**Kick-off memo: enamel coffee percolator**

Campers and cabin owners keep asking our dealers for an enamel coffee percolator that works on a stove or an open fire, with no mains power and no paper filters. We plan to make 50,000 a year.

**Use**
- It brews eight cups, 1.2 litres, from cold water and 180 ml of coarse grounds, mostly over 1 mm.
- It stands on a gas ring, hob or grate, or hangs upright from a hook over a fire. Flames lick its sides. People handle it with a glove.
- It is carried from above and poured from the side.
- The lid stays on, unheld, until the pot is empty, yet lifts straight off.
- Steam pressure must never build up.
- Everything that touches the grounds comes out for washing. The opening is at least 85 mm wide, for a hand and cloth.
- The enamel at the mouth must not chip where the lid lands.

**Limits**
- Base: at most 155 mm across, to suit the pan supports of camp stoves.
- Packed: at most 240 mm high and 210 mm over everything that sticks out sideways.
- Empty mass: at most 850 g.
- Each place where the pot is lifted takes 80 N, more than three times the weight of a full pot, without lasting bend.
- Hand room: 60 mm above the lid for carrying; at the side, three fingers, 55 mm long and 30 mm deep.
- Surfaces in contact with coffee meet EU food-contact rules (1935/2004).

**Shop**
We are a mid-sized metal housewares maker with welding, machining, wire forming, tube work, presses, metal spinning, polishing and an enamelling furnace. Regular suppliers cover castings, plastics, wood, rubber, fasteners, plating and tooling.

# The design

Heights are from the surface the pot stands on.

**What the pot has to survive**

The hard cases are 80 N at either lifting point, flames on the outside, boiling coffee inside, and a pour that takes the pot past horizontal with the lid loose. Flames rule out wood or plastic grips, so the outside is all metal.

**1. A cone, to fit the basket above the water**

The basket must hang clear of 1.2 litres of water and still fit under the lid.
- A straight pot 100 mm across fills to about 154 mm. With my basket, gap and lid above that, it stands about 277 mm high, over the 240 mm limit.
- A straight pot at the 155 mm base limit needs about 22,000 mm² more sheet than the cone at equal body height. At 0.6 mm that is about 104 g.
- A cone 140 mm across the base, narrowing 6.5 degrees a side to a 101 mm neck, fills to about 94 mm: 1.2 million mm³ over a mean inside radius of 64.3 mm.

The cone wins. The body is 176 mm high.

**2. One seamless steel body**

A rolled wall with a welded bottom would put long seams under the enamel. I spin the body from one disc of DC01 steel in its enamelling grade. The mouth is narrower than the base, so the mandrel must split to come out. With a plain 0.8 mm wall the empty pot would weigh about 930 g, 80 g over the limit. The wall is therefore 0.6 mm, which saves about 130 g (83,000 mm² × 0.2 mm of steel).

Alone, the thinner wall would see (0.8/0.6)², or 1.8 times, the bending stress where the handle pulls. So four plates of 0.6 mm steel, 36 mm square, back it under the handle's ends and the ears. Wall and plate share the bending, which makes the stress there 0.8²/(2 × 0.6²), or 0.89 times that in a 0.8 mm wall. The plates weigh about 24 g together. Each has a 4 mm hole to let air out in the furnace.

**3. A pump with no valve**

A loose aluminium bell, 88 mm across, gathers steam from the hot floor and sends it up an 8 mm tube with a 6.4 mm bore. The tube ends at 188 mm, twice the water's height, so the rising mix must be less than half as dense as water. Six 2 mm inlets refill the bell. They total 19 mm² against the tube's 32 mm².

A ring formed 3 mm up into the pot's floor keeps the bell within about 4 mm of centre.

The insert is 3003-H14 aluminium and weighs about 70 g. Stainless steel of equal thickness would be 2.9 times heavier, about 130 g more.

**4. Grounds stay in the basket**

The basket is 90 mm across and 38 mm deep, with its floor at 113 mm, 19 mm above the water. It holds about 210 ml under its spreader. Its floor has 198 holes of 1 mm.

A centre tube slides on the riser with 0.4 mm of play over 32.5 mm, so the basket tilts at most 0.7 degrees. It rests on a bead formed in the riser. The spreader has 68 holes of 2 mm to share the water over the grounds.

**5. An open spout**

A closed spout needs two halves and a second seam, and is hard to brush out. An open trough is one pressing, drains during enamelling and lets steam escape. Coffee enters through 15 holes of 4 mm in the wall. The trough's open edge starts at 151 mm, 57 mm above the water.

**6. A lid that jams instead of falling**

The wall's slope means that the pot must tip 96.5 degrees to empty. A latch or hinge would add parts in the steam, so I use a deep skirt. Enamelled, it is 97.7 mm across in a 98.7 mm mouth, and a toppling lid jams at about 8 degrees (arccos 97.7/98.7). Its high side has then risen about 14 mm, so a 14 mm skirt would be coming out. Mine is 23 mm.

The skirt's edge turns inward, less than 2 mm above the spreader. That is less than the 3 mm floor ring and the spreader's 6 mm skirt, so the insert stays together while the lid sits flat. A lid jammed askew lets it lift further, which a pouring test must judge.

**7. Steel where the lid lands**

Enamel is thin on an edge and chips there first. A 0.4 mm stainless 304 channel wraps the body's flange after firing, and the lid rests on that.

**8. A bail that needs no tool near the enamel**

Closing wire ends behind the ears would need a tool in an 8 mm gap beside fired enamel. Instead the 3 mm wire has finished hooks that spring into 6 mm holes. The wire is half-hard 301 stainless.

The arch is bent 15 degrees further than it sits, so it presses each hook in with about 7 N. At 80 N, the moment at the top is 40 N × 64 mm less 7 N × 146 mm, about 1,540 N·mm. Over 2.65 mm³ that is 580 MPa, against a yield of about 760 in cold wire.

The pivots are at 139.5 mm, far above the coffee's centre at about 45 mm, so the pot hangs upright.

**9. A channel for the side handle**

The handle is 1.2 mm steel, 20 mm wide, with edges turned 7 mm toward the pot. This gives over five times the section modulus of a flat strip. Its ends sit 92 mm apart, each on a plate. 80 N acting about 47 mm out becomes a push and pull of about 40 N at the roots.

**Making, at 50,000 a year**
- Body and lid: spun on split mandrels; strainer holes drilled in a jig.
- Spout and handle: blanked, pressed, trimmed to the cone. Both open toward the pot, so they leave the tools.
- Ears: progressive die.
- Plates: one blank, pressed to the cone's curve at two heights.
- Bail and lid loop: bent wire.
- Rim band: drawn, centre punched out, polished.
- Bell, basket and spreader: drawn or embossed, then pierced.
- Riser and basket tube: sawn tube, beaded and flared.
- Bought: sheet, wire, tube and enamel. There are no screws or gaskets.

**Assembly**
1. Weld spout and plates to the body, handle and ears to the plates, and the loop to the lid.
2. Enamel and fire body and lid separately, 0.23 mm on each face.
3. Roll the rim band shut on the flange.
4. Swage the riser into the bell and the centre tube into the basket.
5. Stand the pump in the pot; add basket, spreader and lid.
6. Spread the bail's legs and let them spring into the ears.

**Check against the brief**
- 1.2 litres and 180 ml of grounds: met; the basket clears the water by 19 mm and holds about 210 ml. Brewing time, swelling of the wet grounds and fine grounds in the cup: to be tested.
- Stove and fire use: met by flat bottom and all-metal outside. Hangs upright: met.
- Lid stays on: to be tested. It relies on play of no more than about 1.6 mm, and on friction once the mouth points down. Lifts straight off: met, with 1 mm of play.
- No pressure: met; the spout is open and the lid unsealed.
- Washing: met; the insert lifts out and the opening is 98.7 mm, where 85 mm is asked.
- Chipping at the mouth: to be tested.
- Base: met, 140 mm of the 155 allowed. Height: met, 217 mm of 240 with the bail laid down. Spout to handle: met, 190 mm of 210.
- Mass: not shown yet. About 690 g of metal and 130 g of enamel make 820 g, 30 g under the limit of 850 g, but 0.05 mm more enamel on each face would use up nearly all of that. The tolerances of sheet and enamel must be added up, and fired pots weighed, before release.
- Enamel over the plates: to be tested in the furnace. Air or water left behind them can blister it in spite of the holes. The body's tooling must wait for this and for both 80 N tests.
- 80 N on the bail: the wire holds by calculation when cold, at 580 MPa against 760; its strength at the heat over a fire has yet to be worked out. The thin wall and its plates at the ears are to be tested.
- 80 N on the handle: to be tested. For a plain 0.8 mm wall I estimate 200 MPa locally at the roots. With the plates that becomes about 180 MPa, still near the steel's yield, and about 50 MPa with a full pot. At the plates' edges, about 8 mm out, the wall is alone: the bending there must have fallen to 0.56 of that at the roots to keep the stress to 200 MPa. If it hasn't, the plates must be larger.
- Hand room: met; 66 mm above the lid loop, for the 60 asked. At the side, 62 mm along the fingers' centre line and 39 mm deep, for 55 and 30.
- Food contact: to be tested, for enamel, aluminium and the stainless rim band.

One more weak spot: an insert set in askew can stand on the floor ring. The lid then sits proud until the insert is moved into place. This stays open: the ring or the bell's edge must be reshaped so that the insert slides home by itself.

design.py (build123d, millimetres) builds the pieces and their assembly, and ends with product, the parts list, where each made piece names the folder of its shop programs. Its other words: bodies: what moves as one, the first standing still; joins: how the copies of a body hold; joints: a tree, each at 0 in the pose drawn; after: joints that move first; holds_by: the pair that keeps a setting, or hand, or load; loose: taken away before the rest moves; stops: copies that meet at the end of a range; order: each copy with the way it comes from, and how far; show: about six seconds of the product at work; set: formed after fitting; slack: loose by nature, but captive; yearly: how many are made in a year; spec: the ratings, loads, sizes and flows of such a product.

FILE: design.py
"""Enamelled steel coffee percolator with a wire bail, eight cups."""
from math import acos, asin, cos, degrees, radians, sqrt, tan

from build123d import *


# Body: a cone that widens to its base in three soft steps
BODY_T, SHEET = 0.6, 0.6  # steel of the body, and of spout, lid and plates
ENAMEL_T = 0.23  # on each face; it is not drawn, and the fits leave room for it
BASE_R, HEEL_R = 70, 5
RIM_Z, NECK_R, TAPER = 176, 50.4, 6.5
STEPS, STEP_Z, STEP_PITCH = 3, 20, 11
STEP_H, STEP_OUT, STEP_R = 3, 1.4, 6
FLANGE_R, FLANGE_BEND_R = 53.4, 1  # plain flange, which the band clamps by its faces and clears at its edge
WELL_R, RING_W, RING_H, RING_BEND_R = 48, 10, 3.5, 2  # a ring in the bottom centres the pump's foot
STRAINER_D, STRAINER_PITCH = 4, 8  # holes behind the spout
STRAINER_COLUMNS = [(0, 80, 7), (7, 100, 4), (-7, 100, 4)]  # angle, lowest hole, count; the side columns start at 1.3 litres
SPOUT_GAP, HANDLE_GAP = 0.1, 0.1  # between their trimmed edges and the wall or its plates, for the welds

# Rim band: its lip wraps into the mouth, and its skirt is curled up against the flange's underside
BAND_R, BAND_H, BAND_CORNER = 54.5, 4.3, 1.2
BAND_T, BAND_CURL_R = 0.4, 1.5
MOUTH_R, BAND_LIP_H, BAND_LIP_R = 49.35, 2.3, 2.2  # its lip lies on the enamel and guides the lid

# Spout: a round heel lofted to an oval mouth that rises toward its tip
SPOUT_HEEL_X, SPOUT_HEEL_Z, SPOUT_HEEL_R, SPOUT_HEEL_FILLET = 61, 70, 9, 8
SPOUT_X, SPOUT_Z, SPOUT_RISE = 47, 150, 9
SPOUT_LENGTH, SPOUT_HALF_W = 35.5, 17.5
LIP_H, LIP_FLARE, LIP_R = 4, 2.2, 8
SPOUT_SEAM = {70.6: 0, 72: 5.8, 75: 8.4, 80: 9.4, 90: 10.5, 115: 13.3, 140: 16.1, 147: 16.9, 151: 17.6}  # trim line, height: half width on the wall

# Handle: a channel with its edges turned toward the pot
HANDLE_T = 1.2
HANDLE_W, HANDLE_DEPTH, HANDLE_EDGE_R = 20, 7, 5
HANDLE_X, HANDLE_TOP, HANDLE_LOW = -106, 154, 80.5
HANDLE_RISE, HANDLE_SLOPE = 3, 26.5
HANDLE_TOP_R, HANDLE_LOW_R = 26, 19
HANDLE_ARM = 60  # each arm before its end is trimmed to its plate

# Plates that back the thin wall under the handle's ends and the ears
PLATE_W, PLATE_CORNER, PLATE_VENT_D = 36, 6, 4  # square, with a hole that lets air out in the furnace
UPPER_PLATE_Z, LOWER_PLATE_Z = 141, 66  # their middles; the upper one fits the ears too
PLATE_GAP = 0.1  # between plate and wall
PLATE_OUT = PLATE_GAP + SHEET  # from the wall to a plate's outside

# Ears and bail
PIVOT_Z = 139.5
EAR_W, EAR_H, EAR_BEND_R, EAR_HOLE_D = 18.5, 16, 1, 6
EAR_T, EAR_STAND = 1, 10.2  # sheet, and room from the wall to the ear's face
BAIL_D, BAIL_R, BAIL_TOP = 3, 67.5, 285.5
HOOK_R, HOOK_ANGLE, HOOK_TIP = 4.5, 120, 3.5  # finished hook that springs through the ear and rises behind it
BAIL_FREE = 15  # the arch is bent so many degrees further, and presses the hooks into the ears with 7 N
BAIL_SWING = 150  # each way, until the arch lies against the body

# Lid, from the plane on which it rests
LID_R, LID_H, DOME_R, COVE_R = 54.5, 28.5, 52, 8
BRIM_H, BRIM_SLOPE, BRIM_TOP_R, BRIM_LOW_R = 10.5, 7, 5.5, 3
SKIRT_R, SKIRT_H, SKIRT_BEND_R = 48.6, 23, 0.8  # so deep that the lid lifts straight out, but cannot topple out in pouring
SKIRT_LIP_R, SKIRT_CORNER = 43, 1.5  # its turned-in edge keeps the spreader down and drips into it
LOOP_D, LOOP_R, LOOP_LEG = 3.5, 6.5, 4

# Percolator insert
ALU, FOOT_T = 0.6, 1  # sheet of basket and spreader, and of the foot
RIM_GAP = 0.1  # for the trimming tolerance of the rims of foot and basket
FOOT_R, FOOT_H, FOOT_WALL_H, FOOT_CORNER = 44, 16, 3, 2  # conical bell that gathers the steam
COLLAR_H, COLLAR_BEND_R, FLARE_Z = 4, 2, 0.65  # drawn collar in which the stem is swaged, and where its flare lies in it
INLETS, INLET_D, INLET_R = 6, 2, 39  # let water under the bell's edge; together 0.6 of the stem's bore
STEM_D, TUBE_WALL, STEM_TIP_Z, STEM_PLAY = 8, 0.8, 188, 0.5  # riser tube
SLEEVE_D, SLEEVE_H = 10, 32.5  # the basket's centre tube, which slides on the stem and ends under the spreader
BEAD, BEAD_R, BEAD_ROOT_R = 1.35, 1.3, 0.5  # 45 degree beads, 0.8 high once rounded
FLARE, SWAGE_PLAY = 0.9, 0.1  # of both tubes' lower ends, and in their holes
STOP_DROP = 1.5  # from the basket's seat down to the bead on which its centre tube rests
BASKET_R, BASKET_H, BASKET_Z, BASKET_CORNER = 45, 38, 113, 4  # its floor is 10 mm above 1.3 litres
BOSS_R, BOSS_H, BOSS_FOOT_R, BOSS_FILLET = 8, 2, 12, 3  # raised seat in the basket's floor
RIBS, RIB_AT, RIB_L, RIB_W, RIB_H, RIB_TAPER = 6, 26.5, 23, 6, 1, 60  # stiffen the floor
SIEVE_D, SIEVE_PITCH = 1, 3.5  # holds coarse grounds
SIEVE_ROWS = {17: 3, 21: 4, 25: 5, 29: 6, 33: 7, 37: 8}  # radius: holes between two ribs
SPREADER_R, SPREADER_SKIRT, SPREADER_BEND_R = 46, 6, 1  # caps the basket
DISH_R, DISH_H = 44, 3  # holds the water over the grounds
TROUGH_W, RIDGE_H, RAIN_D = 4, 1, 2  # ring ridges share the water out
RAIN_ROWS = {11: 8, 19: 14, 27: 20, 35: 26}  # radius: holes in that trough


def wall_r(z):
    """The cone's outside radius at height z."""
    return NECK_R + (RIM_Z - z) * tan(radians(TAPER))


PIVOT_R = wall_r(PIVOT_Z)
EAR_LEG = round(EAR_STAND + PIVOT_R - sqrt((PIVOT_R + PLATE_OUT) ** 2 - (EAR_W / 2 - EAR_T) ** 2), 1)
EAR_PLACE = Pos(0, -PIVOT_R - EAR_STAND, PIVOT_Z) * Rot(90 - TAPER, 0, 0)
HOOK_Z = sqrt(HOOK_R ** 2 - (PIVOT_R + EAR_STAND - EAR_T / 2 - BAIL_R + HOOK_R) ** 2)  # the bend passes the middle of the ear's hole
ARCH_Z = round(BAIL_TOP - PIVOT_Z - BAIL_R, 1)
LID_Z = RIM_Z + ENAMEL_T + BAND_T
LOOP_Z = LID_Z + LID_H - DOME_R + sqrt(DOME_R ** 2 - (LOOP_R - LOOP_D / 2) ** 2)
FOOT_Z = BODY_T + RIM_GAP
COLLAR_R = (STEM_D + SWAGE_PLAY) / 2
STEM_Z = FOOT_Z + FOOT_H + FLARE_Z
SLEEVE_Z = BASKET_Z + BOSS_H
SPREADER_Z = BASKET_Z + BASKET_H + RIM_GAP
STRAINER = [(angle, z + k * STRAINER_PITCH) for angle, z, count in STRAINER_COLUMNS for k in range(count)]
INLET_HOLES = [Vector(INLET_R, 0).rotate(Axis.Z, k * 360 / INLETS) for k in range(INLETS)]
SIEVE_HOLES = [Vector(r, 0).rotate(Axis.Z, (rib + 0.5) * 360 / RIBS + degrees((k - (n - 1) / 2) * SIEVE_PITCH / r))
               for r, n in SIEVE_ROWS.items() for rib in range(RIBS) for k in range(n)]
RAIN_HOLES = [Vector(r, 0).rotate(Axis.Z, k * 360 / n) for r, n in RAIN_ROWS.items() for k in range(n)]


def thickened(line, thickness, side=Side.LEFT):
    """A sheet's section: the line of one face, thickened to one side."""
    return Face(Wire(line.edges()).offset_2d(thickness, side=side))


def round_shell(line, thickness, side=Side.LEFT):
    """A shell of sheet on that line of radius and height."""
    with BuildPart() as shell:
        with BuildSketch(Plane.XZ):
            add(thickened(line, thickness, side))
        revolve(axis=Axis.Z)
    return shell.part


def pierced(form, centre_d, holes, d):
    """A pressed form with the stem's hole and a field of small ones."""
    with BuildPart() as piece:
        add(form)
        with BuildSketch():
            Circle(centre_d / 2)
            with Locations(holes):
                Circle(d / 2)
        extrude(amount=BASKET_H, both=True, mode=Mode.SUBTRACT)
    return piece.part


def body_line():
    """The body's outside: bottom with its ring, steps, cone and flange."""
    ring, steps, low = [(WELL_R, 0), (WELL_R + RING_W / 2, RING_H), (WELL_R + RING_W, 0)], [], RIM_Z - BODY_T
    for k in range(STEPS):
        z = STEP_Z + k * STEP_PITCH
        steps += [(wall_r(z + STEP_H) + STEP_OUT, z), (wall_r(z + STEP_H), z + STEP_H)]
    with BuildLine() as outside:
        FilletPolyline((0, 0), *ring, (BASE_R, 0), *steps, (wall_r(low), low), (FLANGE_R, low),
                       radius=[RING_BEND_R] * len(ring) + [HEEL_R] + [STEP_R] * len(steps) + [FLANGE_BEND_R])
    return outside.line


def make_body():
    with BuildPart() as body:
        add(round_shell(body_line(), BODY_T))
        with Locations([Rot(0, 0, angle) * Pos(wall_r(z), 0, z) * Rot(0, 90, 0) for angle, z in STRAINER]):
            Hole(STRAINER_D / 2, depth=STRAINER_D)
    return body.part


def make_rim_band():
    curl_z, enamel_z = LID_Z - BAND_H + BAND_CURL_R, RIM_Z - BODY_T - ENAMEL_T
    with BuildLine() as outside:
        FilletPolyline((MOUTH_R, LID_Z - BAND_LIP_H), (MOUTH_R, LID_Z), (BAND_R, LID_Z), (BAND_R, curl_z), radius=(BAND_LIP_R, BAND_CORNER))
        JernArc((BAND_R, curl_z), (0, -1), BAND_CURL_R, -180 - degrees(asin((enamel_z - curl_z) / BAND_CURL_R)))
    return round_shell(outside.line, BAND_T)


def spout_form(inset=0, past=0):
    """The spout as a solid: its outside, or inset by the sheet its inside; past carries the lip's flare on."""
    heel = Plane(Pos(SPOUT_HEEL_X, 0, SPOUT_HEEL_Z) * Rot(0, 0, 180))
    mouth = Plane(Pos(SPOUT_X, 0, SPOUT_Z) * Rot(0, -SPOUT_RISE, 180))
    flare = LIP_FLARE * (1 + past / LIP_H)
    with BuildPart() as form:
        with BuildSketch(heel.offset(inset)):
            Circle(SPOUT_HEEL_R - inset)
        with BuildSketch(mouth.offset(-LIP_H)):
            Ellipse(SPOUT_LENGTH - inset, SPOUT_HALF_W - inset)
        with BuildSketch(mouth.offset(past)):
            Ellipse(SPOUT_LENGTH + flare - inset, SPOUT_HALF_W + flare / 3 - inset)
        loft(ruled=True)
        fillet(form.edges().filter_by(lambda e: e.is_closed).sort_by(Axis.Z)[1], LIP_R + inset)
        fillet(form.faces().sort_by(Axis.Z)[0].edges(), SPOUT_HEEL_FILLET - inset)
    return form.part


def make_spout():
    seam = [(sqrt((wall_r(z) + SPOUT_GAP) ** 2 - half_width ** 2), z) for z, half_width in SPOUT_SEAM.items()]
    with BuildPart() as spout:
        add(spout_form())
        add(spout_form(SHEET, past=1), mode=Mode.SUBTRACT)
        with BuildSketch(Plane.XZ):
            with BuildLine():
                Spline(seam)
                Polyline(seam[-1], (0, max(SPOUT_SEAM)), (0, 0), (wall_r(0) + SPOUT_GAP, 0), seam[0])
            make_face()
        extrude(amount=2 * SPOUT_HALF_W, both=True, mode=Mode.SUBTRACT)
    return spout.part


def handle_path(arm=HANDLE_ARM):
    """The crown of the handle, from its upper end round to its lower."""
    top, low = Vector(HANDLE_X, 0, HANDLE_TOP), Vector(HANDLE_X, 0, HANDLE_LOW)
    with BuildLine() as crown:
        FilletPolyline(top + Vector(arm, 0).rotate(Axis.Y, HANDLE_RISE), top, low,
                       low + Vector(arm, 0).rotate(Axis.Y, HANDLE_SLOPE), radius=(HANDLE_TOP_R, HANDLE_LOW_R))
    return crown.wire()


def handle_section():
    half = HANDLE_W / 2
    with BuildLine() as outside:
        FilletPolyline((half, -HANDLE_DEPTH), (half, 0), (-half, 0), (-half, -HANDLE_DEPTH), radius=HANDLE_EDGE_R)
    return thickened(outside.line, HANDLE_T)


def make_handle():
    path = handle_path()
    with BuildPart() as handle:
        with BuildSketch(Plane(path @ 0, x_dir=(0, -1, 0), z_dir=path % 0)):
            add(handle_section())
        sweep(path=path)
        Cone(wall_r(0) + PLATE_OUT + HANDLE_GAP, NECK_R + PLATE_OUT + HANDLE_GAP, RIM_Z,
             align=(Align.CENTER, Align.CENTER, Align.MIN), mode=Mode.SUBTRACT)
    return handle.part


def wall_plate(z):
    """A plate pressed to the cone on the handle's side, with its middle at height z."""
    with BuildPart() as plate:
        with BuildSketch(Plane.YZ):
            with Locations((0, z)):
                RectangleRounded(PLATE_W, PLATE_W, PLATE_CORNER)
                Circle(PLATE_VENT_D / 2, mode=Mode.SUBTRACT)
        extrude(amount=-BASE_R)
        for gap, mode in ((PLATE_OUT, Mode.INTERSECT), (PLATE_GAP, Mode.SUBTRACT)):
            Cone(wall_r(0) + gap, NECK_R + gap, RIM_Z, align=(Align.CENTER, Align.CENTER, Align.MIN), mode=mode)
    return plate.part


def make_upper_plate():
    return wall_plate(UPPER_PLATE_Z)


def make_lower_plate():
    return wall_plate(LOWER_PLATE_Z)


def make_ear():
    """A bridge, open above and below; z = 0 is its face."""
    half = EAR_W / 2
    with BuildLine() as outside:
        FilletPolyline((half, -EAR_LEG), (half, 0), (-half, 0), (-half, -EAR_LEG), radius=EAR_BEND_R + EAR_T)
    with BuildPart() as ear:
        with BuildSketch(Plane.XZ):
            add(thickened(outside.line, EAR_T))
        extrude(amount=EAR_H / 2, both=True)
        Hole(EAR_HOLE_D / 2)
    return ear.part


def make_bail():
    """The y axis runs through its pivots."""
    with BuildPart() as bail:
        with BuildLine(Plane.YZ) as path:
            CenterArc((0, ARCH_Z), BAIL_R, 0, 180)
            for side in (1, -1):
                Line((side * BAIL_R, ARCH_Z), (side * BAIL_R, HOOK_Z))
                hook = CenterArc((side * (BAIL_R - HOOK_R), HOOK_Z), HOOK_R, 90 - side * 90, -side * HOOK_ANGLE)
                Line(hook @ 1, hook @ 1 + (hook % 1) * HOOK_TIP)
        with BuildSketch(Plane(path.wire() @ 0, z_dir=path.wire() % 0)):
            Circle(BAIL_D / 2)
        sweep(path=path.wire())
    return bail.part


def lid_line():
    """The lid's outside: dome, cove, brim, skirt and turned-in edge."""
    turn = degrees(acos((DOME_R + COVE_R * cos(radians(BRIM_SLOPE)) - LID_H + BRIM_H) / (DOME_R + COVE_R)))
    with BuildLine() as outside:
        dome = JernArc((0, LID_H), (1, 0), DOME_R, -turn)
        cove = JernArc(dome @ 1, dome % 1, COVE_R, turn - BRIM_SLOPE)
        shoulder = (LID_R, BRIM_H - (LID_R - (cove @ 1).X) * tan(radians(BRIM_SLOPE)))
        FilletPolyline(cove @ 1, shoulder, (LID_R, 0), (SKIRT_R, 0), (SKIRT_R, -SKIRT_H), (SKIRT_LIP_R, -SKIRT_H),
                       radius=(BRIM_TOP_R, BRIM_LOW_R, SKIRT_BEND_R, SKIRT_CORNER))
    return outside.line


def make_lid():
    return round_shell(lid_line(), SHEET, Side.RIGHT)


def make_lid_loop():
    with BuildPart() as loop:
        with BuildLine(Plane.XZ) as path:
            Line((LOOP_R, 0), (LOOP_R, LOOP_LEG))
            CenterArc((0, LOOP_LEG), LOOP_R, 0, 180)
            Line((-LOOP_R, LOOP_LEG), (-LOOP_R, 0))
        with BuildSketch(Plane((LOOP_R, 0, 0))):
            Circle(LOOP_D / 2)
        sweep(path=path.wire())
    return loop.part


def foot_form(collar, radii=()):
    """The bell, under a collar through those points."""
    with BuildLine() as underside:
        FilletPolyline(*collar, (COLLAR_R, FOOT_H), (FOOT_R - FOOT_T, FOOT_WALL_H), (FOOT_R - FOOT_T, 0), radius=(*radii, COLLAR_BEND_R, FOOT_CORNER))
    return round_shell(underside.line, FOOT_T)


def make_pump_foot():
    return pierced(foot_form([(COLLAR_R, FOOT_H + COLLAR_H)]), STEM_D, INLET_HOLES, INLET_D)


def swaged_tube(d, length, flare_r, beads):
    """A tube that is flared below z = 0, and has a bead above each of those heights."""
    r = d / 2
    points = [point for z in beads for point in ((r, z), (r + BEAD, z + BEAD), (r, z + 2 * BEAD))]
    with BuildLine() as outside:
        FilletPolyline((r + FLARE, -FLARE), (r, 0), *points, (r, length), radius=[flare_r] + [BEAD_ROOT_R, BEAD_R, BEAD_ROOT_R] * len(beads))
    return round_shell(outside.line, TUBE_WALL)


def make_stem():
    """The foot's collar is clamped between the flare and the lower bead; the upper bead carries the basket."""
    return swaged_tube(STEM_D, STEM_TIP_Z - STEM_Z, COLLAR_BEND_R, [FOOT_Z + FOOT_H + COLLAR_H - STEM_Z, SLEEVE_Z - STOP_DROP - BEAD - STEM_Z])


def make_basket_tube():
    """The basket's floor is clamped between the flare and the bead."""
    return swaged_tube(SLEEVE_D, SLEEVE_H, BEAD_ROOT_R, [ALU])


def basket_form():
    with BuildLine() as outside:
        FilletPolyline((0, BOSS_H), (BOSS_R, BOSS_H), (BOSS_FOOT_R, 0), (BASKET_R, 0), (BASKET_R, BASKET_H),
                       radius=(BOSS_FILLET, BOSS_FILLET, BASKET_CORNER))
    with BuildPart() as basket:
        add(round_shell(outside.line, ALU))
        for level, mode in ((ALU, Mode.ADD), (0, Mode.SUBTRACT)):
            with BuildSketch(Plane.XY.offset(level)):
                with PolarLocations(RIB_AT, RIBS):
                    SlotOverall(RIB_L, RIB_W)
            extrude(amount=RIB_H, taper=RIB_TAPER, mode=mode)
    return basket.part


def make_basket():
    return pierced(basket_form(), SLEEVE_D + SWAGE_PLAY, SIEVE_HOLES, SIEVE_D)


def spreader_form():
    """z = 0 is the basket's rim."""
    troughs, half, ridges = list(RAIN_ROWS), TROUGH_W / 2, []
    for inner, outer in zip(troughs, troughs[1:]):
        ridges += [(inner + half, -DISH_H), ((inner + outer) / 2, RIDGE_H - DISH_H), (outer - half, -DISH_H)]
    with BuildLine() as underside:
        FilletPolyline((0, -DISH_H), *ridges, (troughs[-1] + half, -DISH_H), (DISH_R, 0), (SPREADER_R, 0), (SPREADER_R, -SPREADER_SKIRT),
                       radius=SPREADER_BEND_R)
    return round_shell(underside.line, ALU)


def make_spreader():
    return pierced(spreader_form(), STEM_D + STEM_PLAY, RAIN_HOLES, RAIN_D)


if __name__ == "__main__":
    ear = make_ear()
    upper_plate = make_upper_plate()
    assembly = Compound(children=[
        Location() * make_body(),  # Body-1
        Location() * make_spout(),  # Spout-1
        *[Rot(0, 0, angle) * upper_plate for angle in (0, 90, -90)],  # Upper plate
        Location() * make_lower_plate(),  # Lower plate-1
        Location() * make_handle(),  # Handle-1
        *[Rot(0, 0, angle) * EAR_PLACE * ear for angle in (0, 180)],  # Ear
        Rot(0, 0, 90) * make_rim_band(),  # Rim band-1
        Pos(0, 0, PIVOT_Z) * make_bail(),  # Bail-1
        Pos(0, 0, LID_Z) * make_lid(),  # Lid-1
        Pos(0, 0, LOOP_Z) * make_lid_loop(),  # Lid loop-1
        Pos(0, 0, FOOT_Z) * make_pump_foot(),  # Pump foot-1
        Pos(0, 0, STEM_Z) * make_stem(),  # Stem-1
        Pos(0, 0, BASKET_Z) * make_basket(),  # Basket-1
        Pos(0, 0, SLEEVE_Z) * make_basket_tube(),  # Basket tube-1
        Pos(0, 0, SPREADER_Z) * make_spreader(),  # Spreader-1
    ])

ENAMELLED = {"material": "steel DC01", "finish": "#13267f paint"}  # enamelling grade DC01EK under fired vitreous enamel
BRIGHT = {"finish": "polished stainless steel"}
PLAIN = {"material": "aluminium 3003-H14", "finish": "aluminium"}
UP = [0, 0, 1]
LID_OFF = 300
POUR_Z = STRAINER[2][1]
OPENED = {"bail": -BAIL_SWING, "lid": LID_OFF}

product = {
    "name": "Enamel coffee percolator",
    "yearly": 50000,
    "pieces": {
        "Body": {"folder": "body", **ENAMELLED},
        "Spout": {"folder": "spout", **ENAMELLED},
        "Upper plate": {"folder": "upper_plate", **ENAMELLED},
        "Lower plate": {"folder": "lower_plate", **ENAMELLED},
        "Handle": {"folder": "handle", **ENAMELLED},
        "Ear": {"folder": "ear", **ENAMELLED},
        "Rim band": {"folder": "rim_band", **BRIGHT, "material": "stainless steel 304", "set": True},  # rolled shut on the fired pot
        "Bail": {"folder": "bail", **BRIGHT, "material": "stainless spring steel 301"},
        "Lid": {"folder": "lid", **ENAMELLED},
        "Lid loop": {"folder": "lid_loop", **ENAMELLED},
        "Pump foot": {"folder": "pump_foot", **PLAIN},
        "Stem": {"folder": "stem", **PLAIN, "set": True},  # swaged in the foot
        "Basket": {"folder": "basket", **PLAIN},
        "Basket tube": {"folder": "basket_tube", **PLAIN, "set": True},  # swaged in the basket's floor
        "Spreader": {"folder": "spreader", **PLAIN},
    },
    "bodies": {
        "pot": ["Body-1", "Spout-1", "Upper plate-1", "Upper plate-2", "Upper plate-3", "Lower plate-1",
                "Handle-1", "Ear-1", "Ear-2", "Rim band-1"],
        "bail": ["Bail-1"],
        "lid": ["Lid-1", "Lid loop-1"],
        "pump": ["Pump foot-1", "Stem-1"],
        "basket": ["Basket-1", "Basket tube-1"],
        "spreader": ["Spreader-1"],
    },

    "joins": [
        ["Spout-1", "Body-1", "weld"],  # TIG seam, watertight
        ["Upper plate-1", "Body-1", "weld"],  # TIG, all round each plate
        ["Upper plate-2", "Body-1", "weld"],
        ["Upper plate-3", "Body-1", "weld"],
        ["Lower plate-1", "Body-1", "weld"],
        ["Handle-1", "Upper plate-1", "weld"],  # TIG, round both ends
        ["Handle-1", "Lower plate-1", "weld"],
        ["Ear-1", "Upper plate-2", "weld"],  # TIG, along both legs
        ["Ear-2", "Upper plate-3", "weld"],
        ["Lid loop-1", "Lid-1", "weld"],  # projection welds at both feet
        ["Rim band-1", "Body-1", "crimp"],  # its lip and curl close on the enamel
        ["Stem-1", "Pump foot-1", "stake"],
        ["Basket tube-1", "Basket-1", "stake"],
    ],
    "joints": [
        {"name": "bail", "type": "hinge", "on": "pot", "moves": "bail", "at": [0, 0, PIVOT_Z], "axis": [0, 1, 0],
         "range": [-BAIL_SWING, BAIL_SWING], "slack": True, "holds_by": "posed"},
        {"name": "lid", "type": "slide", "on": "pot", "moves": "lid", "at": [0, 0, LID_Z], "axis": UP,
         "range": [0, LID_OFF], "loose": True, "after": {"bail": -BAIL_SWING}},
        {"name": "pump", "type": "slide", "on": "pot", "moves": "pump", "at": [0, 0, FOOT_Z], "axis": UP,
         "range": [0, 180], "loose": True, "after": OPENED},
        {"name": "basket", "type": "slide", "on": "pump", "moves": "basket", "at": [0, 0, BASKET_Z], "axis": UP,
         "range": [0, 80], "loose": True, "after": OPENED},
        {"name": "spreader", "type": "slide", "on": "basket", "moves": "spreader", "at": [0, 0, SPREADER_Z], "axis": UP,
         "range": [0, 40], "loose": True, "after": OPENED},
    ],
    "stops": [{"joint": "bail", "at": side * BAIL_SWING, "between": ["Bail-1", "Body-1"]} for side in (-1, 1)],
    "order": [
        {"put": ["Body-1"]},
        {"put": ["Spout-1"], "from": [1, 0, 0], "travel": 40},
        {"put": ["Upper plate-1"], "from": [-1, 0, 0], "travel": 30},
        {"put": ["Upper plate-2"], "from": [0, -1, 0], "travel": 30},
        {"put": ["Upper plate-3"], "from": [0, 1, 0], "travel": 30},
        {"put": ["Lower plate-1"], "from": [-1, 0, 0], "travel": 30},
        {"put": ["Handle-1"], "from": [-1, 0, 0], "travel": 40},
        {"put": ["Ear-1"], "from": [0, -1, 0], "travel": 30},
        {"put": ["Ear-2"], "from": [0, 1, 0], "travel": 30},
        {"put": ["Rim band-1"], "from": UP, "travel": 20},  # after the welded pot is enamelled and fired
        {"group": "pump", "steps": [{"put": ["Pump foot-1"]}, {"put": ["Stem-1"], "from": UP, "travel": 20}]},
        {"put": ["@pump"], "from": UP, "travel": 190},
        {"group": "basket", "steps": [{"put": ["Basket-1"]}, {"put": ["Basket tube-1"], "from": UP, "travel": 45}]},
        {"put": ["@basket"], "from": UP, "travel": 80},
        {"put": ["Spreader-1"], "from": UP, "travel": 40},
        {"group": "lid", "steps": [{"put": ["Lid-1"]}, {"put": ["Lid loop-1"], "from": UP, "travel": 20}]},
        {"put": ["@lid"], "from": UP, "travel": 40},  # enamelled and fired by itself
        {"put": ["Bail-1"], "from": UP, "travel": 90},  # its legs are spread 10 mm each and let spring into the holes
    ],

    "show": [
        {"move": {"bail": -BAIL_SWING}, "seconds": 1.2},
        {"move": {"lid": 130}, "seconds": 0.8},
        {"move": {"pump": 80}, "seconds": 0.8},
        {"move": {"spreader": 35}, "seconds": 0.6},
        {"move": {"spreader": 0, "pump": 0}, "seconds": 0.9},
        {"move": {"lid": 0}, "seconds": 0.7},
        {"move": {"bail": 0}, "seconds": 1.2},
    ],
    "spec": {
        "size": [None, 2 * BASE_R, None],
        "loads": [
            {"on": "Bail-1", "newtons": 80, "way": UP, "at": [0, 0, BAIL_TOP]},
            {"on": "Handle-1", "newtons": 80, "way": UP, "at": [HANDLE_X, 0, (HANDLE_TOP + HANDLE_LOW) / 2]}],
        "flows": [  # from under the bell up the stem, then down into the pot, and through the strainer into the open spout
            {"of": "water", "bar": 0, "in": [INLET_R, 0, FOOT_Z + 2.1], "out": [0, 0, STEM_TIP_Z - 2], "bore": 4.5},
            {"of": "water", "bar": 0, "in": [0, 0, STEM_TIP_Z - 2], "out": [wall_r(POUR_Z) + SPOUT_HEEL_R / 2, 0, POUR_Z], "bore": 3.5}],
    },
}
